We supply arc welding robot arms to machine builders, who set them beside the jigs in their own welding cells.
We need a six-axis, floor-standing arm that guides a MIG/MAG torch.

1. Volume: 400 arms a year.
2. Reach: at least 1,400 mm from the vertical axis to the wrist centre.
3. Payload: 6 kg at the tool flange, torch included, with its centre up to 100 mm ahead of the flange and 50 mm off its axis.
4. Speeds: 120°/s on the three main axes, 300°/s on roll and bend, 480°/s on twist.
5. Travel: waist ±135°, shoulder 170° in all, elbow 115° in all, roll ±160°, bend ±100° with the torch on, twist ±180°.
6. Repeatability: ±0.2 mm at the wire tip.
7. Welding: 350 A, 1.2 mm wire, shielding gas. The wire must feed steadily in every pose, and weld current must stay out of the arm's structure.
8. Access: the front 450 mm of the arm, torch and its cable aside, passes a 200 mm square opening.
9. Surroundings: spatter, grinding dust and heat from the arc.
10. Safety: a torch that strikes the jig stops the arm. On power loss every axis holds, and no axis loses its position.
11. Supply: 200 V three-phase, 3 kW.
12. Mass: 180 kg at most with all welding gear. A crane sets it down, and it must stand folded before it is anchored.
13. Interfaces: four M16 anchors on a 340 mm square, two 12 mm floor dowels 240 mm apart, and a tool face to ISO 9409-1-40-4-M6.
14. Service: the main axes are regreased without taking a joint apart.

The maker machines, grinds, cuts and folds sheet, welds, paints and assembles. Foundries, forges, moulders, extruders, platers and gear makers supply it, as do the usual drive and bearing houses.

# The design

**1. What the loads come to**
The payload sits 220 mm ahead of the bend axis, so it asks 6 × 9.81 × 0.226 = 13 N m there with its side offset. The wrist's own weight brings that to about 15 N m. About the twist axis it asks 6 × 9.81 × 0.05 = 2.9 N m. I estimate 20 kg for the elbow unit with feeder, 16 kg for the forearm and 3 kg for the wrist.

**2. Keeping the elbow motor off the elbow**
A motor and reducer at the elbow weigh 13 kg. The shoulder would then carry the forearm's moment as well as all the weight, over 500 N m, against 412 N m for the reducer I want.

I put the elbow drive in the turret instead. A 160 mm crank and a 550 mm rod make a parallelogram with the lower arm. The forearm's moment passes down the rod, so the shoulder holds 45 kg at 550 mm, 243 N m, or about 290 N m with arm and rod.

The price is a shrinking lever. With the elbow fully closed it is 160 × sin 24° = 65 mm, and the 450 N m peak puts 6.9 kN in the rod. Its 40 × 25 × 3 mm tube has about 340 mm² and sees 20 MPa of direct stress.

**3. Reach**
The lower arm is 550 mm. The forearm runs 850 mm from the elbow to the wrist, 150 mm above the elbow pivot. The shoulder stands 150 mm ahead of the waist. The elbow stops 12° short of straight, which gives 1,556 mm.

**4. Three main joints, one drive**
Waist, shoulder and elbow share one type of cycloidal reducer, drawn at 153 to 1, with its own main bearings for 1,666 N m of tilt. The waist sees about 590 N m of tilt at full reach.

| Axis | Static need | Continuous output | Limited by |
|---|---|---|---|
| Waist | inertia only | 290 N m | 750 W motor |
| Shoulder | 290 N m | 390 N m | 1 kW motor |
| Elbow | 187 N m | 290 N m, or 199 N m at 105 to 1 | 750 W motor |
| Roll | 15 N m | 34 N m | reducer |
| Bend | 15 N m | 19 N m | 100 W motor |
| Twist | 2.9 N m | 5.4 N m | reducer |

At full reach the waist turns about 65 kg m². Its 600 N m peak gives 9 rad/s², so 120°/s takes about 0.23 s.

The shoulder and elbow reducers face each other in the turret's cheeks. The crank shaft passes through the lower arm's far hub in a 150 × 176 mm thin bearing. Three bearings on one line would fight, so the elbow reducer is dialled true first and that bearing's outer ring is then bedded in retaining compound.

**5. A slim front end**
A bend motor on its own axis would make the fork 60 + 106 + 60 = 226 mm wide, which fails the 200 mm opening. Both 100 W motors therefore lie across the fork's root, and 3 mm pitch belts run forward under covers. The fork is 181 mm over those covers.

The bend belt drives an 80 to 1 strain wave set. The twist belt drives a mitre pair on the bend axis and a 50 to 1 set. Bending also turns the twist drive, and the controller cancels that.

Roll has a 200 W motor and an 80 to 1 set on the forearm's line. Its hollow shaft runs in two 50 mm bearings 151 mm apart. The front one carries about 1 kN, against a static rating of 16 kN.

**6. Wire, current and gas**
A feeder on the floor would push wire through more than 1.5 m of liner and every joint. On a tray over the elbow it needs a 1.2 m torch cable, and its weight lies close to the elbow axis.

A 5 mm acetal plate, longer and wider than the feeder's foot, and shouldered bushes insulate the feeder. A phenolic sleeve insulates the torch. The copper neck, 16 mm outside and 10 mm inside, carries 350 A at 2.9 A/mm². A bought shock sensor holds the torch clamp.

**7. Materials and processes at 400 a year**
- Turret, lower arm, elbow housing, roll housing, forearm tube, fork and its covers, wrist body: A356, sand cast and machined. Hollow shapes need cores, and this volume would hardly repay die-casting tools. Most machined faces carry 3 mm of stock, and most walls get 1 to 1.5° of draft.
- Lower arm: a box of about 109 × 120 mm with 7 to 8 mm walls, set 25 mm ahead of its pivots so that the rod passes behind. At the rear window and harness hole, with the rear wall ignored, 800 N m gives about 24 MPa, and the elbow's reaction to the rod's 6.9 kN adds about 13 MPa.
- Base: grey iron, where weight helps. Crank: ductile iron.
- Crank shaft and trunnions: 7075 aluminium, turned. Other shafts and pins: C45 or 42CrMo4, turned and ground at their seats.
- Motor plates of the main and roll axes, cartridges and torch adapter: aluminium, turned. Twist housing and torch clamp: milled from block.
- Sheet covers, stands, tray and conduit post: laser-cut, and rolled or folded where they are not flat. The harness shells' blanks are brushed round at the edges before rolling.
- Rod: box tube welded to two eyes, whose bearing seats are bored after welding.
- Bought: motors, reducers, bearings, seals, belts, mitre gears, connectors, buffers, feeder, shock sensor and cables.

**8. Leads that survive the joints**
The harness loops round the waist reducer, beside the crank and behind the elbow shaft. It then coils round the roll housing in a lane at least 25 mm deep, under sheet shells. Conduit and spiral guards cover it at the shoulder, elbow and roll loops. Plugs in the elbow housing and forearm let the wrist come off without pulling the whole harness.

**9. Stops, brakes and memory**
Polyurethane buffers stand past the controller's limits on the three main axes, 8° past at the waist. That they stop an arm at full speed isn't shown: the waist alone brings ½ × 65 × 2.09² = 142 J, so their travel and the force on the stops have to be worked out. The wrist axes have only the controller's limits. Every axis motor has a brake and an absolute encoder, and a lithium cell in the turret (not drawn) backs the encoders. Pins through reamed holes set the zeros.

**10. Order of assembly**
1. Fit the waist drive under the turret and bolt the base to it, upside down on the bench.
2. Put crank and crank shaft into the lower arm, and lower it between the cheeks.
3. Fit the shoulder reducer with its plate, ring and motor. Then fit the elbow reducer, dial it true, bed the crank bearing, and add its plate, ring and motor.
4. Fit the rod to the crank, then the elbow housing and its shaft. Pin the rod to the tail and shim the bearings.
5. Bolt in the bench-built roll drive, then the forearm with its finished wrist.
6. Lay the harness from the top down, join the plugs, set the zeros and close the covers.
7. Add feeder, shock sensor, torch and torch cable.

**11. Service**
Grease enters behind each main reducer and leaves through a drain at its output. The waist has a hose to a capped outlet on the base. The nozzle unscrews by hand to reach the contact tip.

**12. Check against the brief**
- Volume: the processes suit 400 a year; not costed.
- Reach: met, 1,556 mm.
- Payload: met on static torque at every axis. As drawn, the bend axis has the least margin, 15 against 19 N m. At 105 to 1 the elbow has less, 187 against 199 N m, which rests on estimated masses.
- Speeds: met on motor speed for each axis on its own, at 4,050 rpm or less against 4,500 allowed. Missed when shoulder and elbow turn the same way at full speed: the crank then needs 240°/s, or 6,120 rpm at its motor, so the controller holds their sum to about 175°/s. The elbow needs its reducer in 105 to 1: that takes 4,200 rpm and gives 290 × 105 / 153 = 199 N m. The level forearm asks 175 N m, but dipped about 20°, with its 45 kg some 150 mm above the pivot, it asks √(175² + 66²) = 187 N m, so elbow unit and forearm must be weighed before that ratio is settled.
- Travel: waist ±150°, shoulder 190°, elbow 130°, roll ±180° and twist ±200° are met at the joints. Shoulder and elbow also share a limit at the crank, so not every pair of angles is free. The torch cable's run at the ends of roll and twist is to be tested.
- Bend with the torch on: met with the torch beside the fork, where it stands at the zero of twist. The bare wrist gives ±120°, but a torch on top would meet the fork with its cable boot at about 62°. The torch is therefore bolted on to the far side: 145 mm off the twist axis, its 37 mm boot passes the 181 mm fork by 145 − 18.5 − 90.5 = 36 mm. A tool limit in the controller covers the twists that bring the torch over or under the fork, and the cable's run is to be tested.
- Repeatability: to be tested.
- 350 A and steady feeding: to be tested. The tip holder's section at its gas holes is only about 31 mm², or 11 A/mm², so its heating has to be worked out, and the holes made smaller if it runs too hot.
- Current kept out of the structure: met while the feeder is clean. The acetal plate reaches 7 to 8 mm past the feeder's foot all round, because a foot that overhung it would have only 5 mm of air over the tray for metal dust to bridge. Dust has at least 7 + 5 = 12 mm of plate to cross, but only 2 + 2 = 4 mm at the insulating collars of the feeder's screws and the conduit coupling, so it must still be wiped off. The feeder is open, too, and its wire and frame are live during welding, so the cell's fence must guard it. The fence is no help while someone teaches inside it, so the whole feeder, with the brass conduit coupling behind it, needs a hinged insulating cover. That guard is missed: its hinge, its room for the pressure arm and its openings for wire, hoses and torch cable have to be worked out.
- Access: met with the fork level, 181 mm wide and 160 mm high. Rolled about 35° it needs some 210 mm, so it must not roll inside the opening.
- Spatter, dust and heat: to be tested. Seals and covers close the drives, but the torch cable hangs free in a plastic spiral wrap, which spatter melts. It needs a heat-proof sleeve, which isn't in the model yet. The harness shells are too limp to tumble, and powder coat alone would leave their laser edges sharp enough to cut hands, so their blanks are brushed first.
- Collision stop: to be tested.
- Holding and memory: holding is met, with the least margin at bend, where the brake holds 0.35 × 80 = 28 N m against 15. Memory rests on the undrawn cell, whose life has to be worked out from the encoders' standby current. Bend and twist brakes act through belts, so a broken belt frees its axis. The bend belt holds only 15 / 80 / 0.023 = 8 N, so wear is the danger: both need a change interval, from a life test.
- Supply: not shown. The motors are rated 2.9 kW together at their shafts, so with all at rating, losses of 4% would already pass 3 kW. The draw over a welding cycle has to be worked out and tested, and the controller must cap it.
- Mass: met by estimate, about 153 kg against 180, which leaves 27 kg for the feeder's cover and the outriggers. For the crane, two M12 threads on top of the turret's cheeks take eye bolts, almost straight above the folded arm's centre of gravity.
- Standing unanchored: missed. Folded, it stands by estimate, with the centre of gravity about 130 mm ahead of the waist and the foot's edge at 200 mm. But 153 × 9.81 × 0.07 = 105 N m tips it, a push of 105 N at 1 m, so the foot needs bolt-on outriggers until the anchors hold; their reach, and their fixing to a foot 14 mm thick, have to be worked out. With the lower arm 38° forward it moves to about 290 mm, so anchoring comes first.
- Floor and tool interfaces: met. The foot has four 18 mm holes for M16 on a 340 mm square and two 12 mm dowel holes 240 mm apart. The 50 mm flange has four M6 threads on a 40 mm circle, a 25 mm recess and a 6 mm pin hole.
- Regreasing: met for the main axes. For the waist the turret cover is lifted along the harness, with the clamp above it undone. The wrist gears keep their grease until overhaul.

The model that follows doesn't have the elbow's 105 to 1 reducer, the feeder's cover, the torch cable's sleeve, the encoders' cell or the outriggers. They hold up its release, and so do the belts' interval, the cell's life, the impact on the stops, the tip holder's heating and the power draw.

design.py (build123d, millimetres) builds the pieces and their assembly, and ends with product, the parts list, where each made piece names the folder of its shop programs. Its other words: bodies: what moves as one, the first standing still; joins: how the copies of a body hold; joints: a tree, each at 0 in the pose drawn; loops: pins that close a linkage; couples: gears, screws, belts and cables; cables: drawn only; order: each copy with the way it comes from, and how far; show: about six seconds of the product at work; stands: false if it is held, hung or bolted down; mounted: what a wall, door or bench holds; in_place: wound, tied or threaded where it sits; yearly: how many are made in a year; spec: the ratings, loads, sizes and flows of such a product; drives: what moves each axis; tools: tool points with their payload; unit: two parts of one bought reducer or screw. Part 1 of 6:

FILE: design.py
"""Six-axis arc welding robot with a parallel link, wire feeder and torch. It faces -x."""

from functools import cache
from math import acos, atan2, cos, hypot, pi, radians, sin, sqrt, tan

from build123d import *


# ---------------------------------------------------------------- axes and pose
SHOULDER_X, SHOULDER_Z = -150, 500  # J2 from the waist axis and the floor
ARM = 550  # J2 to J3, and the rod between its eyes
CRANK = 160  # the crank, and the tail of the elbow housing
TAIL_ANGLE = 4  # the tail rises this much above the forearm's line
ELBOW_RISE = 150  # J3 to the forearm's line
FOREARM = 850  # J3 to the wrist centre, along the forearm
FLANGE = 120  # wrist centre to the tool flange
LEAN, DIP, ROLL, BEND = 38, 32, 8, 29  # lower arm forward, forearm down, J4, J5

# ---------------------------------------------------------------- shop sizes
FIT = 0.03  # a pilot is this much under its bore
PRESS = 0.04  # a pressed shaft is ground this much over its H7 bore in iron, and half as much again in aluminium
TIGHT = 0.02  # a bearing's seat is this much over its size on a shaft, or under it in a housing; half that for the smallest, twice for most thin rings
SHIM = 0.5  # room for a pack of shim rings, picked at fitting to set a pair of bearings
ROOMY = 0.1  # a pilot bore too large for the boring head is this much over its size
EDGE = 0.4  # chamfer on turned edges
LEAD_IN = 0.5  # chamfer at the mouth of a bored seat
BREAK, LOW_BREAK = 1, 0.5  # chamfer where a machined face meets a casting's skin, and the same on a low pad
STOCK = 3  # machining stock on castings
DRAFT = 1.5
PRINT = 25  # how far a core stands out of its casting
SKIN = 1.5  # sheet covers
PLATE = 3  # sheet brackets
PITCH = {3: 0.5, 4: 0.7, 5: 0.8, 6: 1, 8: 1.25, 10: 1.5, 12: 1.75, 16: 2}
CLEAR = {3: 3.4, 4: 4.5, 5: 5.5, 6: 6.6, 8: 9, 10: 11, 12: 13.5, 16: 18}
COUNTERBORE = {3: 6.2, 4: 8, 5: 9.5, 6: 11, 8: 14, 10: 17.5, 12: 20}
CAP_HEAD = {3: (5.5, 2.5), 4: (7, 3), 5: (8.5, 4), 6: (10, 5), 8: (13, 6), 10: (16, 8), 12: (18, 10), 16: (24, 14)}  # ISO 4762: head, key
BUTTON_HEAD = {3: (5.7, 1.65, 2), 4: (7.6, 2.2, 2.5), 5: (9.5, 2.75, 3), 8: (14, 4.4, 5)}  # ISO 7380: head, height, key
HEXAGON = {4: (7, 2.8, 3.2), 6: (10, 4, 5.2), 8: (13, 5.3, 6.8), 12: (18, 7.5, 10.8)}  # ISO 4017 and 4032: across flats, head, nut
DOWEL, DOWEL_LENGTH, DOWEL_HOLE = 6, 16, 9  # a dowel or diamond pin clocks a bolted joint, with half its length on each side
ZERO_PIN, SMALL_ZERO_PIN = 6, 4  # the fitter's pins: at the zero of an axis, one slides through a reamed hole in both of its links
BUFFER_D, BUFFER, BUFFER_STUD = 30, 10, 12  # polyurethane buffers with an M8 stud

UP = (Align.CENTER, Align.CENTER, Align.MIN)
FORWARD, BACKWARD, FLIP = Rot(0, -90, 0), Rot(0, 90, 0), Rot(180, 0, 0)  # z turned to -x, +x, -z
NEAR, FAR = -1, 1


def side(way, y=0, x=0, z=0):
    """A place on the near or far side, y out from the middle, whose z points outward."""
    return Pos(x, way * y, z) * Rot(-90 * way, 0, 0)


def around(circle, count, z=0, start=0):
    return [Rot(0, 0, start + 360 * k / count) * Pos(circle / 2, 0, z) for k in range(count)]


def pairs(circle, middle, apart, z=0):
    """Three pairs of places on a bolt circle."""
    return around(circle, 3, z, middle - apart) + around(circle, 3, z, middle + apart)


def corners(x, y, z=0):
    return [Pos(i * x, j * y, z) for i in (-1, 1) for j in (-1, 1)]


def radial(r, spots):
    """Places on a cylinder about z, from (z, degrees from +x), that point outward."""
    return [Rot(0, 0, angle) * Pos(r, 0, z) * BACKWARD for z, angle in spots]


def on(frame, places):
    return [frame * p for p in places]


def crossed(place, by):
    """The places of a hub's two set screws: one on the shaft's flat, and one a quarter turn on, which stands out further by the flat's depth."""
    return [place, Rot(0, 0, 90) * place * Pos(0, 0, by)]


def raised(places, by):
    return [p * Pos(0, 0, by) for p in places]


def flipped(places):
    return [p * FLIP for p in places]


# ---------------------------------------------------------------- main drives: J1, J2 and J3 alike
# z runs from the reducer's output face to the motor. The faces mate with an RV-40E size reducer and a 90 mm servo flange.
RV_RATIO = 153
RV_OUTPUT_D, RV_CASE_D, RV_FLANGE_D = 135, 160, 190
RV_NOSE, RV_SEAT, RV_BACK, RV_LENGTH = 6, 24, 48, 60  # case's end, both faces of its flange, its other end
RV_CASE_HOLES = around(175, 16)
RV_OUTPUT_HOLES = pairs(90, 60, 14)
RV_CRANKS = around(68, 3)
RV_DISCS, RV_BORE, RV_GEAR_END = (26.5, 37), 32, 14
CASE_O_RING, SCREW_O_RING = (145, 2.5, 2), (14, 1.5, 1.15)  # bore, cord, and the depth that squeezes it by a fifth
PLATE_RIM, PLATE_HUB_D, MOTOR_FACE = 64, 156, 91
PLATE_SEAL = 80
PLATE_NIPPLE = Pos(0, -63, MOTOR_FACE)  # grease goes in behind the reducer, and leaves by the cap at its output
DRAIN, DRAIN_THREAD, HOSE_D = Pos(0, 0, -10) * FLIP, (8, 1), 8
ELBOW_DROP, ELBOW_REACH = 9, 19  # the outlet of the hose elbow under J1
RING_D, RING_FACE, RING_SEAT = 202, 76, 68
WAIST_Z = 70  # output face of J1 above the floor
SHOULDER_Y = 84  # output faces of J2 and J3 from the middle

# servo motors: flange, pilot, bolt circle, screw, shaft, shaft length, rotor, stack, brake, encoder
SERVO = {
    1000: (90, 80, 100, 6, 19, 33, 50, 52, 30, 34),
    750: (90, 80, 100, 6, 19, 33, 50, 40, 30, 34),
    200: (60, 50, 70, 4, 9, 20, 30, 28, 28, 30),
    100: (40, 30, 46, 3, 8, 24, 20, 32, 28, 26),
}
# strain wave cup sets: spline, its width, bolt circle, screws, length, teeth, boss, bore, output circle, screws, hub height, hub, shaft
CUP = {
    14: (50, 6, 44, 6, 28.5, 35.56, 23, 11, 17, 6, 4, 14.6, 6),
    17: (60, 6.5, 54, 12, 32.5, 43.18, 27.2, 10, 19, 6, 4.6, 18.8, 8),
    20: (70, 7.5, 62, 12, 33.5, 50.8, 32, 16, 24, 8, 4.7, 20.9, 9),
}
CUP_DEPTH = {size: c[4] - c[1] - c[10] for size, c in CUP.items()}  # spline's seat to the output face
SPLINE_HOLES = {size: around(c[2], c[3]) for size, c in CUP.items()}
CUP_HOLES = {size: around(c[8], c[9], start=180 / c[9] * (size == 17)) for size, c in CUP.items()}
CUP_SCREW = {14: 4, 17: 5, 20: 5}
SERVO_HOLES = {watts: around(s[2], 4, start=45) for watts, s in SERVO.items()}
FLAT = 0.5  # depth of the flats under set screws

# ---------------------------------------------------------------- base
FOOT, FOOT_HEIGHT, ANCHOR_SQUARE, ANCHOR_PAD = 400, 14, 340, 24
DRUM_D, DRUM_TOP, DRUM_WALL = 330, 140, 8
BOSS_D, BOSS_BORE, BOSS_LEDGE, PILOT_DEPTH = 156, 56, 20, 3
BOX_X, BOX_WIDTH, BOX_TOP = 232, 172, 124
PORT_Z, PORT = 66, (116, 64)  # window behind the connector plate
PORT_FRAME = Pos(BOX_X, 0, PORT_Z) * BACKWARD * Rot(0, 0, 90)
PORT_SCREWS = corners(63, 40)
POWER_INLET, SIGNAL_INLET = Pos(-26, 0, PLATE), Pos(33, 5, PLATE)  # different shells: neither cabinet cable fits the other's inlet
POWER_FLANGE, POWER_BODY, POWER_SCREWS = (63.5, 3.2), 52, corners(24.6, 24.6)  # MIL-DTL-5015 box receptacle, shell 36
CONNECTOR_D, EARTH_STUD = 36, Pos(14, -24, 0)
ANCHORS = corners(ANCHOR_SQUARE / 2, ANCHOR_SQUARE / 2, ANCHOR_PAD)
FLOOR_DOWELS = [Pos(-ANCHOR_SQUARE / 2, y, FOOT_HEIGHT) for y in (-120, 120)]
WAIST_SCREWS = flipped(raised(RV_OUTPUT_HOLES, WAIST_Z - 29))
LOOP_R, LOOP_LOW, LOOP_HIGH, LOOP_START, LOOP_D = 128, 32, 102, 50, 29  # the harness loop round J1
CLIP_REACH = 26
HARNESS_CLIP = Rot(0, 0, LOOP_START) * Pos(LOOP_R - CLIP_REACH, 0, FOOT_HEIGHT)
STOP_POST, STOP_D, STOP_RING, STOP_PILOT, STOP_HEAD = Pos(204, 0, 136), 40, (64, 38), 14, 4  # the ring: outside, height
DOG_X, DOG_HALF, DOG_Z = -214, 44, (148, 176)  # it meets the ring 8 degrees past each end of J1's range
WAIST_ZERO = Pos(-186, 0, 138)
DRAIN_ANGLE, OUTLET_THREAD = 255, (14, 1.5)  # J1's drain hose passes between the waist screws, and clear of the harness loop
WAIST_DRAIN = Pos(0, 0, WAIST_Z) * Rot(0, 0, DRAIN_ANGLE) * DRAIN
DRAIN_OUTLET = WAIST_DRAIN * Pos(DRUM_D / 2 + 1.8, 0, ELBOW_DROP) * BACKWARD

TURRET_BOTTOM, TURRET_FLOOR, TURRET_TOP, TURRET_WALL = 144, 155, 262, 8
TURRET_SEAT, TURRET_HUB_TOP = WAIST_Z + PLATE_RIM, 166
CHEEK_IN, CHEEK_OUT = SHOULDER_Y + RV_NOSE, 130
CHIN = (-283, 386)  # the lip that the lower arm's pad meets
HARNESS_HOLE, HARNESS_D = Pos(126, 0, TURRET_BOTTOM), 44
HATCH_X, HATCH_Z, HATCH_Y, HATCH = -72, 322, 131, (140, 70)
HATCH_SCREWS = corners(78, 43)
HATCH_GROMMET, GROMMET_D = Pos(44, 0, 0), 45  # with its split grommet out, the hole passes a motor's plug
DECK_Z, DECK_REAR, DECK_HALF, DECK_EARS = 300, 92, 84, 346  # a deck and two inner walls close the room of the J1 motor, the leads and the card
DECK, DECK_WINDOW, DECK_COVER, DECK_SCREWS = Pos(5, 0, DECK_Z), (134, 136), (162, 164), corners(74, 75)
DECK_PORT, DECK_PORT_D = Pos(48, 47, DECK_Z + SKIN), 36
LIP_LEAN, LIP_BUFFER_Y, WEB_SLOPE, WEB_BUFFER_AT = 102, 18, 45, (92, -17)  # the lean at which the arm meets its buffers; the crank's buffer, down the web and across
BACK_LEAN = 92  # the lean to the rear at which the arm's dog meets its buffer
BACK_R, BACK_ANGLE, BACK_Y = 138, 30, 67  # that buffer: from J2, degrees ahead of plumb, and to the near side
BACK_BLOCK, BACK_BLOCK_WIDTH = 16, 40  # its block stands on the web, against the near inner wall
CROWN_X, CROWN_Z, EYE_BOLT_X, EYE_BOLT_Y = (-12, 33), 124, 17, 110  # the blocks on the cheeks, from J2
SHOULDER_LOOP_D, CLIP_SPACER = 25, 21  # the harness passes the crank in the lane between the far cheek and the lower arm
SHOULDER_CLIP_HOLE = side(FAR, DECK_HALF + 12, DECK_PORT.position.X + CLIP_REACH, DECK_EARS - 13)
SHOULDER_CLIP = SHOULDER_CLIP_HOLE * FLIP * Pos(0, 0, 12 + CLIP_SPACER) * Rot(0, 0, 180)
CARD, CARD_THICK, CARD_X, CARD_POSTS, POST = (96, 60), 1.6, -18, corners(43, 25), 8
CARD_CELL, CELL_PEGS = (-8, 18), [Pos(-23.24, 6), Pos(23.24, -6)]  # the holder of an AA cell
CARD_PLUGS, CARD_HEADER = [(x, y) for y in (-22, -10) for x in (-27, -8, 11)], (34, 0)  # one plug for each encoder, and the trunk's

# ---------------------------------------------------------------- lower arm: z along it from J2, x to the rear
ARM_FRONT, ARM_REAR, ARM_HALF, ARM_WALL, ARM_ROUND = -80, 29, 60, 7, 13
FOOT_R, HUB_Y, SLOT_HALF, SLOT_TOP, SLOT_REAR = 101, 87, 52, 176, 155
ARM_DOG_TIP, ARM_DOG_ROOT, ARM_DOG_Y = 16, 34, 81  # J2's rear stop on the near hub: its thickness at both ends, and its outer face
HEAD_R, HEAD_HALF, HEAD_GAP, THROAT = 46, 76, 53, 490
SUPPORT, SUPPORT_Y = (150, 176, 13), 58  # bearing round the crank shaft
# The J3 reducer is set true to the J2 axis with a dial, within the play of its seat; only then is the bearing's outer ring bedded in retaining compound.
SUPPORT_FLOOR = SUPPORT_Y - 0.5
ARM_PORT, ARM_PORT_D = side(FAR, ARM_HALF, -20, 250), 36  # where the harness enters
REAR_SEAT, REAR_Z, REAR_COVER, REAR_WINDOW = 30, 273, (88, 188), (52, 120)
REAR_FRAME = Pos(REAR_SEAT, 0, REAR_Z) * BACKWARD * Rot(0, 0, 90)
REAR_SCREWS, REAR_BUFFERS = corners(37, 84), [Pos(0, z, 0) for z in (-77, 77)]  # the rod meets these past both ends of J3's range
REAR_THICK, TAIL_ROOM = 16, (21, 372, 44)  # the wall under the buffers; the recess for the elbow's tail: floor, lower edge, half width
ARM_ZERO_R, ELBOW_ZERO_R, EAR = 110, 57, 16  # the zero holes of J2 and J3 lie in ears on the arm's line
INNER_PAD = Pos(-62, 0, REAR_Z) * BACKWARD  # inside the front wall, behind the rear window
ARM_CLIP, ARM_EARTH = INNER_PAD * Pos(-46, -19, 0) * Rot(0, 0, 90), INNER_PAD * Pos(-20, -19, 0)
ELBOW_LOOP_D = 20  # from this clamp to the elbow's, the leads lie close in a spiral guard
PAD_SEAT, PAD, PAD_WIDTH, PAD_SLEEVE = -81, 4, 94, (4.3, 6, 3.5)
PADS = {"upper": (376, 92), "lower": (150, 42)}  # middle along the arm, length
PAD_FRAME = {name: Pos(PAD_SEAT, 0, z) * FORWARD for name, (z, _) in PADS.items()}
PAD_SCREWS = {"upper": corners(38, 39), "lower": [Pos(14, y, 0) for y in (-39, 39)]}  # the lower ones lie clear of the turret's lip
ELBOW_BEARING, ELBOW_BEARING_Y = (25, 47, 15), 58  # 32005
ELBOW_SHAFT_D, ELBOW_COLLAR_D, ELBOW_FLAT = 30, 35, 1  # it slides into the lugs, and its collars centre them in the fork
CAP_D, CAP_THICK = 86, 4
CAP_SCREWS = around(70, 3, start=75)

# ---------------------------------------------------------------- crank and rod
CRANK_NEAR, CRANK_FAR, CRANK_HUB_D, CRANK_PILOT, CRANK_PIN_D = 21, 47, 120, 60, 26
CRANK_SCREWS = pairs(90, 0, 13)
CRANK_SCREW_Y, CRANK_DOWEL, PIN_COLLAR_D = 67, Rot(0, 0, 60) * Pos(52, 0, CRANK_FAR), 36
EYE_D, ROD_BEARING, DISC = 62, (20, 42, 15), 0.3  # 32004 and its sealing disc
UPPER_EYE, LOWER_EYE = (-17, 17), (-42, 18)
ROD_SECTION, EYE_FLAT, EYE_BORE = (40, 25, 3), 24, 36
EYE_SEAT = Pos(EYE_FLAT, 0, 0) * BACKWARD, ROD_SECTION[1] + 3, EYE_D  # the flat for the tube: place, length, width
STRIKE_PLATE, STRIKE_Z = (130, 16), 445  # on the rod's front, where it meets the upper buffer: length and width, its middle
PIVOT_CAP_D, PIVOT_CAP, PIVOT_BUSH_D = 60, 4, 28

# ---------------------------------------------------------------- elbow housing: origin on J3, x to the rear
TUBE_D, TUBE_WALL = 160, 7
BARREL_FRONT, BARREL_REAR, BULKHEAD = -60, 218, 22
LUG_R, LUG_HALF, LUG_FACE, LUG_SPOT_D, LUG_SLOT, LUG_PAD = 45, 50, 48, 54, 35, 0.5
LUG_CLIP_LEAN, LUG_CLIP_AT = 20, (9, 55)  # a clamp inside the far lug aims the harness behind the shaft and beside the rod
LUG_CLIP_HOLE = Rot(0, -LUG_CLIP_LEAN, 0) * side(FAR, LUG_HALF, *LUG_CLIP_AT)
LUG_CLIP = LUG_CLIP_HOLE * FLIP * Pos(0, 0, LUG_HALF - LUG_SLOT)
TAIL_X, TAIL_Z = CRANK * cos(radians(TAIL_ANGLE)), CRANK * sin(radians(TAIL_ANGLE))
TAIL_R, TAIL_HALF, TAIL_SLOT = 34, 40, 20
TAIL_POCKET, TAIL_POCKETS = 8, ([(72, 74, 3), (124, 74, 4), (127, 44, 4), (113, 26, 4)], [(135, 74, 4), (173, 74, 4), (177, 50, 4), (138, 50, 4)])  # between the ribs of its flanks
SHAFT_BOLTS = [Pos(-LUG_R, y, 0) * FORWARD for y in (-11, 11)]
STAND_Z, STAND_BOLT_X, STAND_BOLT_Y = 87, (-44, 172), 26
STAND_BOLTS = [Pos(x, y, STAND_Z) for x in STAND_BOLT_X for y in (-STAND_BOLT_Y, STAND_BOLT_Y)]
STAND_PADS = [Pos(x, 0, ELBOW_RISE + STAND_Z) for x in STAND_BOLT_X]
BARREL = Pos(BARREL_FRONT, 0, ELBOW_RISE) * FORWARD  # z forward from the front face, x up
SIDE_COVER, SIDE_COVER_Z, SIDE_COVER_ANGLE = (138, 84), -127, 86  # length and degrees; its middle
SIDE_COVER_SCREWS = [(z, a) for z in (-61, 61) for a in (-37, 37)]
SIDE_COVER_FRAME = [BARREL * Rot(0, 0, way * SIDE_COVER_ANGLE) * Pos(0, 0, SIDE_COVER_Z) for way in (NEAR, FAR)]
GLANDS = [Pos(BARREL_REAR + 1, 0, ELBOW_RISE + z) * BACKWARD for z in (-38, 2)]

# ---------------------------------------------------------------- J4: z forward from the elbow housing's face
NOSE_D, NOSE_LENGTH, NOSE_FLANGE, NOSE_PILOT, NOSE_CORE = 96, 205, 16, 10, 70
NOSE_BOLTS = around(128, 8, start=22.5)
NOSE_DOWEL, ROLL_ZERO = Pos(0, -64, 0), Pos(0, -44, 0)  # J4's zero pin goes in through the forearm's window
NOSE_CABLE_ANGLE, NOSE_CABLE_R, CABLE_HOLE_D = 135, 61, 20
NOSE_CABLE = Rot(0, 0, NOSE_CABLE_ANGLE) * Pos(NOSE_CABLE_R, 0, 0)
ROLL_BEARING, ROLL_BEARINGS_Z = (50, 80, 16), (28, 179)  # 6010
ROLL_COLLAR_D, ROLL_BORE, ROLL_SHAFT_Z = 60, 30, (20, 236)
ROLL_SPLINE_Z = ROLL_SHAFT_Z[0] - CUP_DEPTH[20]
ROLL_MOTOR_Z = -22
ROLL_PLATE_SCREWS = around(87, 4)
ROLL_SHAFT_SCREWS = around(46, 6, start=0)
ROLL_DOWEL = Rot(0, 0, 30) * Pos(23, 0, ROLL_SHAFT_Z[1])
ROLL_CABLE_ANGLE, ROLL_CABLE_R = 90, 46
ROLL_SHIM = 1  # between the circlip and the rear bearing
TUBE_Z, TUBE_PILOT = 248, 116  # where the rolling tube begins
TUBE_SCREWS = around(134, 8, start=22.5)
SHELL_LENGTH, SHELL_ANGLE = 246, 179
SHELL_SCREWS = [(z - SHELL_LENGTH / 2, a) for z in (8, 120, 226) for a in (-85, 85)]
STRAP, STRAP_LENGTH, STRAP_Z, STRAP_ANGLE = 5, 216, 126, 22

# ---------------------------------------------------------------- forearm tube: z forward from its rear face, x up
TUBE_LENGTH, TUBE_RING, TUBE_END, FORK_PILOT, FORK_OPENING = 189, 22, 16, 100, 58
FORK_SCREWS = around(80, 6, start=30)
TUBE_DOWEL, FORK_DOWEL = Pos(-67, 0, 0), Pos(40, 0, TUBE_LENGTH + 4.5)
TOP_COVER, TOP_COVER_Z = (184, 144), 94
TOP_COVER_SCREWS = [(-86, -16), (-86, 16), (86, -40), (86, 40)]
ACCESSORY_HOLES = radial(TUBE_D / 2, [(z, a) for z in (8, 150) for a in (-81, 81)])

# ---------------------------------------------------------------- fork: x along the forearm from the wrist centre, to the rear
FORK_ROOT = FOREARM + BARREL_FRONT - TUBE_Z - TUBE_LENGTH
FORK_KNEE, FORK_HIGH, FORK_R, FORK_HALF, FORK_GAP, FORK_WALL = (215, 67), 70, 54, 60, 42, 8
FORK_THROAT, FORK_RAMP, FORK_CONE = 104, 172, 206
COVER_HEIGHT, COVER_WALL, COVER_SEAT = 30.5, 3.5, 8
COVER_SCREWS = [Pos(x, y, 0) for x, high in ((FORK_ROOT - 17, 59), (120, 51)) for y in (-high, high)] + [Pos(-46, 0, 0)]
COVER_BOSSES = [Pos(x, y, 0) for x, high in ((FORK_ROOT - 13, 63), (120, 55)) for y in (-high, high)] + [Pos(-50, 0, 0)]
BELT_CENTRES = {NEAR: 285, FAR: 225}  # J6 near, J5 far
PULLEY_TEETH, BELT_PITCH, BELT_WIDTH, PULLEY_Y, PULLEY_GAP = 48, 3, 9, 64.5, 1  # J5's peak is a pull of 27 N; each span is tensioned to 18 N
WRIST_PLATE, WRIST_PLATE_SCREWS = (54, 82), corners(18, 34)

# ---------------------------------------------------------------- wrist: z outward along J5, or forward along J6
BEND_BEARING, BEND_BEARING_Y = (60, 78, 10), 28
BEND_ZERO = (-42, 24)  # under the near cover: x, z
TRUNNION_D, TRUNNION_FLANGE_D, TRUNNION_SEAT, TRUNNION_FACE, TRUNNION_BORE = 66, 84, 52, 56, 47
TRUNNION_SCREWS = around(76, 6, start=30)
BODY_R, BODY_HALF, BODY_FRONT, BODY_CORNER = 45, 39, 56, 12
BEND_FACE, TWIST_FLOOR, GEAR_ROOM, BEND_RELIEF, BEND_PILOT, FRICTION_SHIM = 20, 26, 28, 72, 3, 0.2
BEND_FLOOR, BEND_SPLINE_Y = BEND_FACE - FRICTION_SHIM, BEND_FACE + CUP_DEPTH[17]
SMALL_BEARING = (8, 16, 5)  # 688
MITRE_TEETH, MITRE_MODULE, MITRE_FACE, MITRE_BACK = 24, 1, 4.5, 22.5
CARTRIDGE_D, CARTRIDGE_SCREWS, CARTRIDGE_SEAT = 44, around(35, 4, start=45), 45
TWIST_SPLINE, TWIST_FRONT, TWIST_FLANGE = 68, 103, 50
TWIST_SCREWS, TWIST_SCREW_SEAT = corners(36, 30), 71
TWIST_BEARING, TWIST_BEARING_Z = (30, 55, 10), 91
TWIST_PLUG = Pos(13, -BODY_HALF, 81) * Rot(90, 0, 0)
TWIST_ZERO, ADAPTER_ZERO, ZERO_DEPTH = side(NEAR, BODY_HALF, -8, 80), side(NEAR, BODY_HALF, -8, 137), 6  # J6 is at zero when a bar with two pins enters both
RETAINER_D, RETAINER_FACE, RETAINER_SCREWS, RETAINER_SEAT = 78, FLANGE - 6, around(68, 6, start=0), 109  # the spigot of ISO 9409-1 stands 6 proud
HUB_SCREWS, HUB_SCREW_SEAT = around(CUP[14][8], 6, start=30), 107
TOOL_D, TOOL_RECESS, TOOL_SCREWS, TOOL_PIN = 50, 25, around(40, 4, start=45), Pos(20, 0, 0)  # ISO 9409-1-40-4-M6

# ---------------------------------------------------------------- torch: z along J6 from the wrist centre, x out to the torch
TORCH_TURN = Rot(0, 0, 90)  # at J6's zero the torch stands on the far side, where its boot passes the fork as J5 bends
BRACKET_Z, SENSOR_Z, CLAMP_Z, CLAMP_END = 146, 168, 232, 286
SENSOR_X, SENSOR_D, SENSOR_SCREWS = 82, 56, around(36, 4, start=45)
SENSOR_DOWELS = around(36, 2)
TOOL_SCREW_SEAT, CLAMP_SCREW_SEAT = 162, 247
TORCH_X, SLEEVE_D, TORCH_D, TORCH_BORE, SLEEVE_Z, NUT_Z = 145, 32, 20, 12, (30, 290), 314
CLAMP_CAP, SLEEVE_BORE = 23, TORCH_D + 0.1
BODY_END, SOCKET_END = 260, 276  # all live metal ends inside the sleeve, where the jacket takes over
TORCH_PIN, PIN_IN_SLEEVE = Pos(-SLEEVE_D / 2, 0, (CLAMP_Z + CLAMP_END) / 2) * FORWARD, 2.5  # sets the torch's turn and depth in its clamp
CLAMP_SCREWS = [Pos(TORCH_X + CLAMP_CAP, y, z) * BACKWARD for y in (-22, 22) for z in (CLAMP_Z + 10, CLAMP_END - 10)]
NECK_D, NECK_WALL, JACKET, NECK_R, NECK_ANGLE, NECK_START, NECK_CORNER, STICK_OUT = 16, 3, 2, 100, 45, 264, 385, 70
GAS_WAY, LINER_D, BUSH_THREAD, NOZZLE_THREAD, BOOT_THREAD = 7, 4, (12, 1), (18, 1), (14, 1.5)
TIP_Z = NECK_CORNER + TORCH_X / tan(radians(NECK_ANGLE))
NECK_TANGENT = NECK_R * tan(radians(NECK_ANGLE / 2))
NECK_RUNS = (NECK_CORNER - NECK_TANGENT - NECK_START, TORCH_X / sin(radians(NECK_ANGLE)) - NECK_TANGENT - STICK_OUT)
NECK_END = TORCH_TURN * Pos(0, 0, TIP_Z) * Rot(0, -NECK_ANGLE, 0) * Pos(0, 0, -STICK_OUT)

# ---------------------------------------------------------------- feeder: x to the rear, z up from the tray
TRAY_SLOPE, TRAY_AT = 22, (60, 180)
TRAY = Pos(TRAY_AT[0], 0, TRAY_AT[1]) * Rot(0, TRAY_SLOPE, 0)  # from the forearm's line
STAND_HALF, STAND_X, WEB_X, WEB_TOP = 42, (-62, 188), (-24, 156), -7
TRAY_X, TRAY_DEEP = (-112, 186), 26
TRAY_BOLT_X, SUPPORT_BOLT_X, TRAY_BOLT_Z = (-68, 74), (136, 170), -17
INSULATOR, FEEDER_FOOT, BUSH_FLANGE = 5, 17, 2
FEEDER_BOLTS = [Pos(x, y, 0) for x in (-92, 92) for y in (-27, 27)]
WIRE_Y, WIRE_Z, ROLL_X = -15, 86, 50
POST_X, POST_WIDTH, POST_TOP, COUPLING_D, POST_HOLE = 190, 40, 104, 14, 18.4
POST_BOLTS = [Pos(x, WIRE_Y, 0) for x in (146, 168)]
SADDLE, SUPPORT_PLATE = (345, 62), 8  # where the hoses lie on their support, and its thickness

# ---------------------------------------------------------------- where the links stand
WAIST_DRIVE = Pos(0, 0, WAIST_Z)
SHOULDER = Pos(SHOULDER_X, 0, SHOULDER_Z)
LOWER_ARM = SHOULDER * Rot(0, -LEAN, 0)
CRANK_AT = SHOULDER * Rot(0, -DIP - TAIL_ANGLE, 0)
ROD = Pos((CRANK_AT * Pos(CRANK, 0, 0)).position) * Rot(0, -LEAN, 0)
ELBOW = LOWER_ARM * Pos(0, 0, ARM) * Rot(0, LEAN - DIP, 0)
TAIL = ELBOW * Pos(TAIL_X, 0, TAIL_Z)
LINE = ELBOW * Pos(0, 0, ELBOW_RISE)
NOSE = ELBOW * BARREL
ROLLING = NOSE * Rot(0, 0, -ROLL)
TUBE = ROLLING * Pos(0, 0, TUBE_Z)
FORK = LINE * Rot(ROLL, 0, 0) * Pos(-FOREARM, 0, 0)
WRIST = FORK * Rot(0, BEND, 0)
TOOL = WRIST * FORWARD
FEEDER = LINE * TRAY
DRIVES = [WAIST_DRIVE, SHOULDER * side(NEAR, SHOULDER_Y) * Rot(0, 0, 180), SHOULDER * side(FAR, SHOULDER_Y)]
OUTPUTS = [WAIST_DRIVE, LOWER_ARM * side(NEAR, SHOULDER_Y), CRANK_AT * side(FAR, SHOULDER_Y)]
MOTORS = raised(DRIVES, MOTOR_FACE)
HATCHES = {way: side(way, HATCH_Y, HATCH_X, HATCH_Z) for way in (NEAR, FAR)}
LIP = SHOULDER * Rot(0, -LIP_LEAN, 0) * Pos(PAD_SEAT - PAD - BUFFER, 0, PADS["lower"][0]) * BACKWARD  # z up from the seats of J2's buffers, x to the rear
WEB = Pos((LIP * Pos(20, 0, 1)).position) * Rot(0, WEB_SLOPE, 0)  # from the lip's rear edge, x down the web's inner face
TURRET_BUFFERS = [LIP * Pos(0, way * LIP_BUFFER_Y, 0) for way in (NEAR, FAR)] + [WEB * Pos(*WEB_BUFFER_AT, -0.5)]
BACK_STOP = SHOULDER * Rot(0, BACK_ANGLE, 0) * Pos(0, -BACK_Y, -BACK_R) * BACKWARD  # z out of the seat of J2's rear buffer, x away from J2
ARM_DOG = Rot(0, BACK_ANGLE - BACK_LEAN, 0) * Pos(BUFFER, -BACK_Y, -BACK_R) * BACKWARD  # the face that meets it, on the lower arm
# M12 threads for eye bolts. It travels, and stands unanchored, with the lower arm 20 degrees back and J3 closed to its limit
EYE_BOLTS = [SHOULDER * Pos(EYE_BOLT_X, way * EYE_BOLT_Y, CROWN_Z) for way in (NEAR, FAR)]
SHOULDER_ZERO = side(NEAR, CHEEK_OUT, SHOULDER_X, SHOULDER_Z + ARM_ZERO_R)
CARD_AT = HATCHES[FAR] * Pos(CARD_X, 0, -POST) * FLIP
ROLL_CUP = NOSE * Pos(0, 0, ROLL_SPLINE_Z) * FLIP
ROLL_MOTOR = NOSE * Pos(0, 0, ROLL_MOTOR_Z) * FLIP
CHEEKS = {way: FORK * side(way) for way in (NEAR, FAR)}
BODY_SIDES = {way: WRIST * side(way) for way in (NEAR, FAR)}
WRIST_DRIVES = {way: CHEEKS[way] * Pos(BELT_CENTRES[way], 0, FORK_HALF) for way in (NEAR, FAR)}
WRIST_MOTORS = {way: WRIST_DRIVES[way] * FLIP * Rot(0, 0, 0 if way == FAR else 180) for way in (NEAR, FAR)}
BEND_CUP = CHEEKS[FAR] * Pos(0, 0, BEND_SPLINE_Y)
TWIST_CUP = TOOL * Pos(0, 0, TWIST_SPLINE) * FLIP
MOUNT = TOOL * TORCH_TURN
TORCH = MOUNT * Pos(TORCH_X, 0, 0)
SENSOR = MOUNT * Pos(SENSOR_X, 0, 0)


# ================================================================ features, used inside BuildPart
def spun(points, edge=EDGE):
    """The solid of revolution of (radius, z) points, with its square outside corners chamfered."""
    points = [p for p, q in zip(points, points[1:] + points[:1]) if p != q]
    turn = sum(a[0] * b[1] - a[1] * b[0] for a, b in zip(points, points[1:] + points[:1]))
    outline = []
    for a, b, c in zip(points[-1:] + points, points, points[1:] + points[:1]):
        u, v = Vector(*a) - Vector(*b), Vector(*c) - Vector(*b)
        if edge and b[0] > 0 and v.cross(u).Z * turn > 0 and abs(u.get_angle(v) - 90) < 10:
            size = min(edge, u.length * 0.4, v.length * 0.4)
            outline += [Vector(*b) + w.normalized() * size for w in (u, v)]
        else:
            outline.append(Vector(*b))
    with BuildPart() as part:
        with BuildSketch(Plane.XZ):
            Polygon(*[(p.X, p.Y) for p in outline], align=None)
        revolve(axis=Axis.Z)
    return part.part


def stepped(outside, inside=(), edge=EDGE):
    """A turned piece from its steps (diameter, z from, z to), outside and inside, each in rising order."""
    low, high = outside[0][1], outside[-1][2]
    points = [(d / 2, z) for d, *ends in outside for z in ends]
    bore = [(d / 2, z) for d, *ends in inside for z in ends]
    if not bore:
        bore = [(0, low), (0, high)]
    if bore[0][1] > low:
        bore = [(0, low), (0, bore[0][1])] + bore
    if bore[-1][1] < high:
        bore = bore + [(0, bore[-1][1]), (0, high)]
    return spun(points + bore[::-1], edge)


def sink(places, points):
    tool = spun([(0, points[0][1]), *points, (0, points[-1][1])], 0)
    add(on_each(places, tool), mode=Mode.SUBTRACT)


def on_each(places, shape):
    return [p * shape for p in places]


def drill(places, d, depth, above=0, blind=False):
    """Holes down from each place; a blind one ends in the drill's point."""
    sink(places, [(d / 2, above), (d / 2, -depth)] + [(0, -depth - 0.18 * d)] * blind)


def tap(places, d, depth, pitch=None):
    """Blind tapped holes: the core hole goes three pitches deeper."""
    pitch = pitch or PITCH[d]
    r, deep = (d - pitch) / 2, depth + 3 * pitch
    sink(places, [(d / 2, 0.5), (d / 2, -depth), (r, -depth), (r, -deep), (0, -deep - 0.36 * r)])


def counterbore(places, d, grip, sunk):
    """Clearance holes for cap screws whose heads bear at the places."""
    sink(places, [(COUNTERBORE[d] / 2, sunk), (COUNTERBORE[d] / 2, 0), (CLEAR[d] / 2, 0), (CLEAR[d] / 2, -grip)])


def dowel_holes(places, depth=DOWEL_HOLE):
    drill(places, DOWEL, depth, blind=True)


def seat(place, d, depth):
    """A bored seat with its lead-in."""
    sink([place], [(d / 2 + LEAD_IN, 0), (d / 2, -LEAD_IN), (d / 2, -depth)])


def face_off(place, length, width, height=10):
    """Takes the stock off a face."""
    add(place * Solid.make_box(length, width, height, Plane(origin=(-length / 2, -width / 2, 0))), mode=Mode.SUBTRACT)


def face_at(solid, place):
    """The flat face that lies in the place's plane, nearest to it."""
    plane = Plane(place)
    level = [f for f in solid.faces().filter_by(plane) if abs(plane.to_local_coords(f.center()).Z) < 0.01]
    return min(level, key=lambda f: f.distance_to(place.position))


def break_rims(solid, places, size=BREAK):
    """Chamfers the outer edge of the machined face at each place."""
    chamfer(list(dict.fromkeys(e for place in places for e in face_at(solid, place).outer_wire().edges())), size)


def drafted(sketch, half, plane=Plane.XZ, draft=DRAFT):
    """A sketch drawn out to both sides of the parting, with draft."""
    with BuildPart() as part:
        extrude(plane * sketch, amount=half, both=True, taper=draft)
    return part.part


def softened(solid, r):
    """Rounds the edges of the two flanks of a drafted shape."""
    return solid.fillet(r, [e for f in solid.faces().filter_by(Plane.XZ) for e in f.edges()])


def drawn(solid, low, high, plane=Plane.XZ):
    """A round shape about z that is parted through its axis: its ends get their draft, from low and high on the parting."""
    return solid & drafted(rounded([(-200, low), (200, low), (200, high), (-200, high)]), 200, plane, 1)


def tapered(place, length, width, radius, height, draft=DRAFT):
    """A pad or a core print that rises from the place, with draft."""
    with BuildPart() as part:
        with BuildSketch(Plane(place)):
            RectangleRounded(length, width, radius)
        extrude(amount=height, taper=draft)
    return part.part


def plug(place, d, height, draft=DRAFT):
    """A round boss or core print that rises from the place, with draft."""
    return place * Solid.make_cone(d / 2, d / 2 - height * tan(radians(draft)), height)


def rounded(points, *circles):
    """A sketch from (x, y) or (x, y, radius) corners, joined with circles (x, y, radius)."""
    with BuildSketch() as sketch:
        turn = sum(a[0] * b[1] - a[1] * b[0] for a, b in zip(points, points[1:] + points[:1]))
        Polygon(*[p[:2] for p in (points if turn > 0 else points[::-1])], align=None)
        for x, y, r in [p for p in points if len(p) == 3]:
            fillet(sketch.vertices().sort_by_distance((x, y, 0))[0], r)
        for x, y, r in circles:
            with Locations((x, y)):
                Circle(r)
    return sketch.sketch


def tangent(point, circle, way):
    """Where a line from the point touches the circle (x, y, radius), on its left (1) or right (-1) as seen from the centre."""
    x, y, r = circle
    angle = atan2(point[1] - y, point[0] - x) + way * acos(r / hypot(point[0] - x, point[1] - y))
    return x + r * cos(angle), y + r * sin(angle)


def rolled(r, thick, length, angle, screws, hole=CLEAR[4]):
    """A sheet rolled to the inside radius r about z, centred on +x, with holes at (z, degrees)."""
    with BuildPart() as sheet:
        with BuildSketch(Plane.XZ.rotated((0, 0, -angle / 2))):
            with Locations((r + thick / 2, 0)):
                Rectangle(thick, length)
        revolve(axis=Axis.Z, revolution_arc=angle)
        drill(radial(r + thick, screws), hole, thick + 1, 1)
    return sheet.part


# ================================================================ standard parts
def shank(d, length):
    lead = min(0.12 * d, 0.6)
    return [(0, -length), (d / 2 - lead, -length), (d / 2, lead - length), (d / 2, 0)]


def socket(z, key, depth):
    with BuildSketch(Plane.XY.offset(z)) as hexagon:
        RegularPolygon(key / 2, 6, major_radius=False)
    extrude(hexagon.sketch, amount=-depth, mode=Mode.SUBTRACT)


@cache
def make_cap_screw(d, length):
    head, key = CAP_HEAD[d]
    with BuildPart() as screw:
        add(spun(shank(d, length) + [(head / 2, 0), (head / 2, 0.9 * d), (head / 2 - 0.09 * d, d), (0, d)], 0))
        socket(d, key, 0.55 * d)
    return screw.part


@cache
def make_button_screw(d, length):
    head, high, key = BUTTON_HEAD[d]
    with BuildPart() as screw:
        add(spun(shank(d, length) + [(head / 2, 0), (head / 2, 0.15 * high), (0.45 * head, 0.4 * high), (0.62 * key, high), (0, high)], 0))
        socket(high, key, 0.6 * high)
    return screw.part


@cache
def make_hexagon_bolt(d, length):
    with BuildPart() as bolt:
        add(spun(shank(d, length) + [(0, 0)], 0))
        with BuildSketch():
            RegularPolygon(HEXAGON[d][0] / 2, 6, major_radius=False)
        extrude(amount=HEXAGON[d][1])
    return bolt.part


@cache
def make_nut(d):
    with BuildPart() as nut:
        with BuildSketch():
            RegularPolygon(HEXAGON[d][0] / 2, 6, major_radius=False)
            Circle(d / 2, mode=Mode.SUBTRACT)
        extrude(amount=HEXAGON[d][2])
    return nut.part


@cache
def make_lock_nut():
    with BuildPart() as nut:  # ISO 7040 M6
        add(make_nut(6))
        add(spun([(3, 5.2), (4.7, 5.2), (4.7, 6.3), (4, 7), (3, 7)], 0))
    return nut.part


@cache
def make_washer(bore, d, thick):
    """Washers, shims and spacers."""
    with BuildPart() as washer:
        add(stepped([(d, 0, thick)], [(bore, 0, thick)], 0))
    return washer.part


@cache
def make_bush(bore, d, length, collar):
    """A bush whose collar lies on z = 0 and whose shank points to -z."""
    with BuildPart() as bush:
        add(stepped([(d, -length, 0), (collar, 0, BUSH_FLANGE)], [(bore, -length, BUSH_FLANGE)], 0.3))
    return bush.part


@cache
def make_o_ring(bore, cord):
    with BuildPart() as ring:
        Torus((bore + cord) / 2, cord / 2)
    return ring.part


def make_drain_elbow():
    with BuildPart() as elbow:  # swivels on its thread; the hose leaves along +x
        add(stepped([(DRAIN_THREAD[0], -7, 0), (14, 0, ELBOW_DROP + 7)]))
        add(Pos(0, 0, ELBOW_DROP) * BACKWARD * stepped([(13, 0, ELBOW_REACH)]))
        drill([Pos(0, 0, ELBOW_DROP + 3)], 5, ELBOW_DROP + 10)
        drill([Pos(ELBOW_REACH, 0, ELBOW_DROP) * BACKWARD], HOSE_D, ELBOW_REACH - 2)
    return elbow.part


def make_drain_outlet():
    with BuildPart() as outlet:  # the hose plugs into its shank, and a screw cap closes its head
        add(stepped([(OUTLET_THREAD[0], -9, 0), (15, 0, 14)], [(HOSE_D, -9, 4)]))
        with BuildSketch():
            RegularPolygon(8.5, 6, major_radius=False)
            Circle(6, mode=Mode.SUBTRACT)
        extrude(amount=5)
    return outlet.part


@cache
def make_buffer():
    with BuildPart() as buffer:
        add(spun(shank(8, BUFFER_STUD) + [(BUFFER_D / 2, 0), (BUFFER_D / 2, BUFFER - 1), (BUFFER_D / 2 - 1, BUFFER), (0, BUFFER)], 0))
    return buffer.part


@cache
def make_sealing_disc():
    """It is clamped on the inner ring's back, and its rim runs on the outer ring."""
    d, outer, width = ROD_BEARING
    rim, low = outer / 2 - 0.5, 0.05 - 0.22 * width
    with BuildPart() as disc:
        add(spun([(d / 2 + 0.05, 0), (rim - DISC, 0), (rim - DISC, low), (rim, low), (rim, DISC), (d / 2 + 0.05, DISC)], 0))
    return disc.part


TERMINAL_NECK, TERMINAL_SLEEVE, TERMINAL_BARREL = 13, 13.5, 5.6  # crimp ring terminal M6: the wire leaves along +x


@cache
def make_terminal():
    with BuildPart() as terminal:
        with BuildSketch():
            Circle(6)
            Rectangle(TERMINAL_NECK - 0.2, 4.8, align=(Align.MIN, Align.CENTER))
            Circle(3.2, mode=Mode.SUBTRACT)
        extrude(amount=1)
        add(Pos(TERMINAL_NECK - 0.8, 0, TERMINAL_BARREL / 2) * BACKWARD * make_washer(TERMINAL_BARREL - 2, TERMINAL_BARREL, 6.2))
    return terminal.part


@cache
def make_terminal_sleeve():
    with BuildPart() as sleeve:
        add(Pos(TERMINAL_NECK, 0, TERMINAL_BARREL / 2) * BACKWARD * make_washer(TERMINAL_BARREL + 0.06, 6.7, TERMINAL_SLEEVE))
    return sleeve.part


@cache
def make_set_screw(d, length):
    with BuildPart() as screw:
        add(spun(shank(d, length) + [(0, 0)], 0))
        socket(0, d / 2, 0.39 * length)
    return screw.part


@cache
def make_ring(bore, d, length):
    """Dowels, sleeves and other plain bought rings."""
    with BuildPart() as ring:
        add(stepped([(d, 0, length)], [(bore, 0, length)] if bore else (), 0.3))
    return ring.part


@cache
def make_diamond_pin():
    """Its round shank, which is pressed in, lies under z = 0. Its head bears only toward +y and -y, so it clocks a joint that a pilot or a dowel along x has centred, and takes up 0.06 of their distance."""
    half = DOWEL_LENGTH / 2
    with BuildPart() as pin:
        add(stepped([(DOWEL + PRESS, -half, 0), (DOWEL - FIT, 0, half)], edge=0.3))
        for place in radial(0.36 * DOWEL, [(half, angle) for angle in (30, 150, 210, 330)]):
            face_off(place, DOWEL_LENGTH, DOWEL)
    return pin.part


HEXAGON_STANDOFF_M = 3  # thread, major diameter
HEXAGON_STANDOFF_L = 8  # length
HEXAGON_STANDOFF_AF = 5.5  # width across flats
HEXAGON_STANDOFF_DEPTH = 4.0  # thread depth from each end; half of L where it runs right through


def make_hexagon_standoff_standoff():
    up = (Align.CENTER, Align.CENTER, Align.MIN)
    with BuildPart() as standoff:
        Cylinder(0.59 * HEXAGON_STANDOFF_AF, HEXAGON_STANDOFF_L, align=up)
        chamfer(standoff.edges().filter_by(GeomType.CIRCLE), 0.08 * HEXAGON_STANDOFF_AF)  # turned ends, which cut the hexagon's corners
        with BuildSketch():
            RegularPolygon(HEXAGON_STANDOFF_AF / 2, 6, major_radius=False, rotation=30)
        extrude(amount=HEXAGON_STANDOFF_L, mode=Mode.INTERSECT)
        with Locations((0, 0, 0), (0, 0, HEXAGON_STANDOFF_L - HEXAGON_STANDOFF_DEPTH)):
            Cylinder(HEXAGON_STANDOFF_M / 2, HEXAGON_STANDOFF_DEPTH, align=up, mode=Mode.SUBTRACT)  # threads, at their major diameter
    return standoff.part


EXTERNAL_CIRCLIP_T = 2  # ring thickness
EXTERNAL_CIRCLIP_LUG = 6.9  # height of the lugs, across the ring
EXTERNAL_CIRCLIP_B = 5.1  # ring's width opposite the gap
EXTERNAL_CIRCLIP_HOLE = 2.5  # plier holes
EXTERNAL_CIRCLIP_WIDE = 5.0  # width of a lug, along the ring
EXTERNAL_CIRCLIP_GROOVE = 47  # groove diameter
EXTERNAL_CIRCLIP_GAP = 6.3  # gap between the lugs, fitted


def make_external_circlip_ring():
    inner = EXTERNAL_CIRCLIP_GROOVE / 2  # it sits on the groove's floor
    across = EXTERNAL_CIRCLIP_GAP / 2 + EXTERNAL_CIRCLIP_WIDE / 2  # from the middle to a plier hole
    with BuildPart() as ring:
        with BuildSketch() as flat:
            with Locations((0, 0.2 * EXTERNAL_CIRCLIP_B)):
                Circle(inner + 0.8 * EXTERNAL_CIRCLIP_B)  # off centre: the ring thins towards its lugs
            with Locations((-across, -0.6 * inner), (across, -0.6 * inner)):
                Rectangle(EXTERNAL_CIRCLIP_WIDE, inner + EXTERNAL_CIRCLIP_LUG, align=(Align.CENTER, Align.MAX))
            Circle(inner + EXTERNAL_CIRCLIP_LUG, mode=Mode.INTERSECT)
            Circle(inner, mode=Mode.SUBTRACT)
            Rectangle(EXTERNAL_CIRCLIP_GAP, inner + 2 * EXTERNAL_CIRCLIP_LUG, align=(Align.CENTER, Align.MAX), mode=Mode.SUBTRACT)
            fillet(flat.vertices(), 0.15 * EXTERNAL_CIRCLIP_B)
            down = sqrt((inner + EXTERNAL_CIRCLIP_LUG - EXTERNAL_CIRCLIP_HOLE) ** 2 - across**2)
            with Locations((-across, -down), (across, -down)):
                Circle(EXTERNAL_CIRCLIP_HOLE / 2, mode=Mode.SUBTRACT)  # for the pliers
        extrude(amount=EXTERNAL_CIRCLIP_T)
    return ring.part


@cache
def make_key(width=6):
    with BuildPart() as key:  # DIN 6885 A, 6 x 6 x 22, sunk in a 19 mm shaft along z
        with BuildSketch(Plane.YZ.offset(6)):
            SlotOverall(22, width, rotation=90)
        extrude(amount=6)
    return key.part


@cache
def make_nipple():
    with BuildPart() as nipple:  # DIN 71412 A, M6
        add(spun(shank(6, 5.5) + [(3, 3), (2.45, 4.4), (2.45, 5.8), (3.25, 6.8), (3.25, 7.9), (1.6, 10.5), (0, 10.5)], 0))
        with BuildSketch():
            RegularPolygon(3.5, 6, major_radius=False)
        extrude(amount=3)
    return nipple.part


@cache
def make_seal(d, outer, width, lip=0):
    """A rotary shaft seal, open toward +z, where its grease is; lip is how far its edge presses into the shaft's size."""
    r, big = d / 2, outer / 2
    with BuildPart() as seal:
        add(spun([(r + 0.8, 0), (big - 0.4, 0), (big, 0.4), (big, width - 0.4), (big - 0.4, width), (big - 1.3, width), (big - 1.3, 1.3), (r + 1.8, 1.3),
                  (r + 1.8, width - 0.6), (r + 0.6, width - 0.6), (r - lip, width - 1.3), (r - lip, width - 1.7), (r + 0.8, width - 2.5)], 0))
    return seal.part


@cache
def make_grommet():
    with BuildPart() as grommet:
        add(stepped([(GROMMET_D + 5, -2, 0), (GROMMET_D, 0, SKIN), (GROMMET_D + 5, SKIN, SKIN + 2)], [(15, -2, SKIN + 2)]))
    return grommet.part


@cache
def make_harness_grommet(d, bore, wall):
    """For a wall that lies under z = 0."""
    with BuildPart() as grommet:
        add(stepped([(d + 5, -wall - 3, -wall), (d, -wall, 0), (d + 5, 0, 3)], [(bore, -wall - 3, 3)], 1))
    return grommet.part


def clip_height(d):
    return d / 2 + 3.5

@cache
def make_harness_clamp(d):
    z, r = clip_height(d), d / 2
    with BuildPart() as clip:
        with BuildSketch(Plane.XZ):
            add(rounded([(-8, 0), (CLIP_REACH, 0), (CLIP_REACH, 4), (-8, 4)], (CLIP_REACH, z, r + 3)))
            with Locations((CLIP_REACH, z)):
                Circle(r, mode=Mode.SUBTRACT)
        extrude(amount=8, both=True)
        drill([Pos(0, 0, 4)], CLEAR[6], 4)
    return clip.part


LEAD_PLUG = (14, 10, 34)


@cache
def make_lead_plug(key):
    """A plug in its socket, along z; key is where its coding rib lies."""
    with BuildPart() as pair:
        with BuildSketch(Plane.XY.offset(-LEAD_PLUG[2] / 2)):
            RectangleRounded(*LEAD_PLUG[:2], 1.5)
        extrude(amount=LEAD_PLUG[2])
        with Locations((0, LEAD_PLUG[1] / 2, 0)):
            Box(4, 4, 14)  # the latch
        with Locations((key, -LEAD_PLUG[1] / 2, 0)):
            Box(1.5, 2, 20)
    return pair.part


@cache
def make_gland():
    with BuildPart() as gland:
        add(stepped([(16, -8, 0), (18, 0, 22)], [(8, -8, 22)], 1))
        for z, high in ((0, 5), (9, 9)):
            with BuildSketch(Plane.XY.offset(z)):
                RegularPolygon(10, 6, major_radius=False)
                Circle(6, mode=Mode.SUBTRACT)
            extrude(amount=high)
    return gland.part


@cache
def make_connector():
    with BuildPart() as shell:
        add(stepped([(CONNECTOR_D - 4, -24, -12), (CONNECTOR_D, -12, 0), (48, 0, 4), (40, 4, 24)], [(33, 8, 24)]))
        with Locations(*around(27, 18, 8), *around(18, 12, 8), *around(9, 6, 8), Pos(0, 0, 8)):
            Cylinder(0.8, 11, align=UP)
        with Locations((0, 16.2, 8)):
            Box(3, 2, 15, align=UP)  # the key
    return shell.part


def make_power_connector():
    side_length, thick = POWER_FLANGE
    with BuildPart() as shell:
        with BuildSketch():
            RectangleRounded(side_length, side_length, 7)
        extrude(amount=thick)
        add(stepped([(POWER_BODY, -24, 1), (57, 1, 26)]))
        drill([Pos(0, 0, 26)], 50, 18)
        drill(raised(POWER_SCREWS, thick), CLEAR[4], thick)
        with Locations(*around(41, 24, 8), *around(28, 16, 8)):
            Cylinder(0.8, 11, align=UP)
        with Locations(*around(14, 6, 8), Pos(0, 0, 8)):
            Cylinder(1.2, 14, align=UP)
        with Locations((0, 24.6, 8)):
            Box(3, 2, 17, align=UP)  # the key
    return shell.part


@cache
def make_connector_nut():
    with BuildPart() as nut:
        with BuildSketch():
            RegularPolygon(22, 6, major_radius=False, rotation=30)
            Circle(CONNECTOR_D / 2, mode=Mode.SUBTRACT)
        extrude(amount=5)
    return nut.part


@cache
def make_ball_ring(size, inner):
    """A ring of a ball bearing; the inner one carries the balls."""
    d, outer, width = size
    mid, ball = (d + outer) / 4, (outer - d) * 0.27
    low, high = (d, 2 * mid - 0.6 * ball) if inner else (2 * mid + 0.6 * ball, outer)
    with BuildPart() as ring:
        add(stepped([(high, 0, width)], [(low, 0, width)]))
        with Locations((0, 0, width / 2)):
            if inner:
                with PolarLocations(mid, min(int(3.6 * mid / ball), 24)):
                    Sphere(ball / 2)
            else:
                Torus(mid, ball / 2 + 0.03, mode=Mode.SUBTRACT)
    return ring.part


@cache
def make_taper_ring(size, inner):
    """The outer ring's back lies on z = 0, the inner ring's back at its width; the rollers are drawn as one cone."""
    d, outer, width = size
    wide, mid = 0.78 * width, (d + outer) / 4
    small, large = mid + 1.2, mid + 1.2 + wide * tan(radians(15))
    with BuildPart() as ring:
        if inner:
            add(spun([(d / 2, 0.3), (d / 2 + 2.5, 0.3), (d / 2 + 2.5, 1.5), (small + 1.5 * tan(radians(15)) - 0.04, 1.5), (large - 0.04, wide),
                      (d / 2 + 5, wide + 1), (d / 2 + 5, width), (d / 2, width)]))
        else:
            add(spun([(small, 0), (outer / 2, 0), (outer / 2, wide), (large, wide)]))
    return ring.part
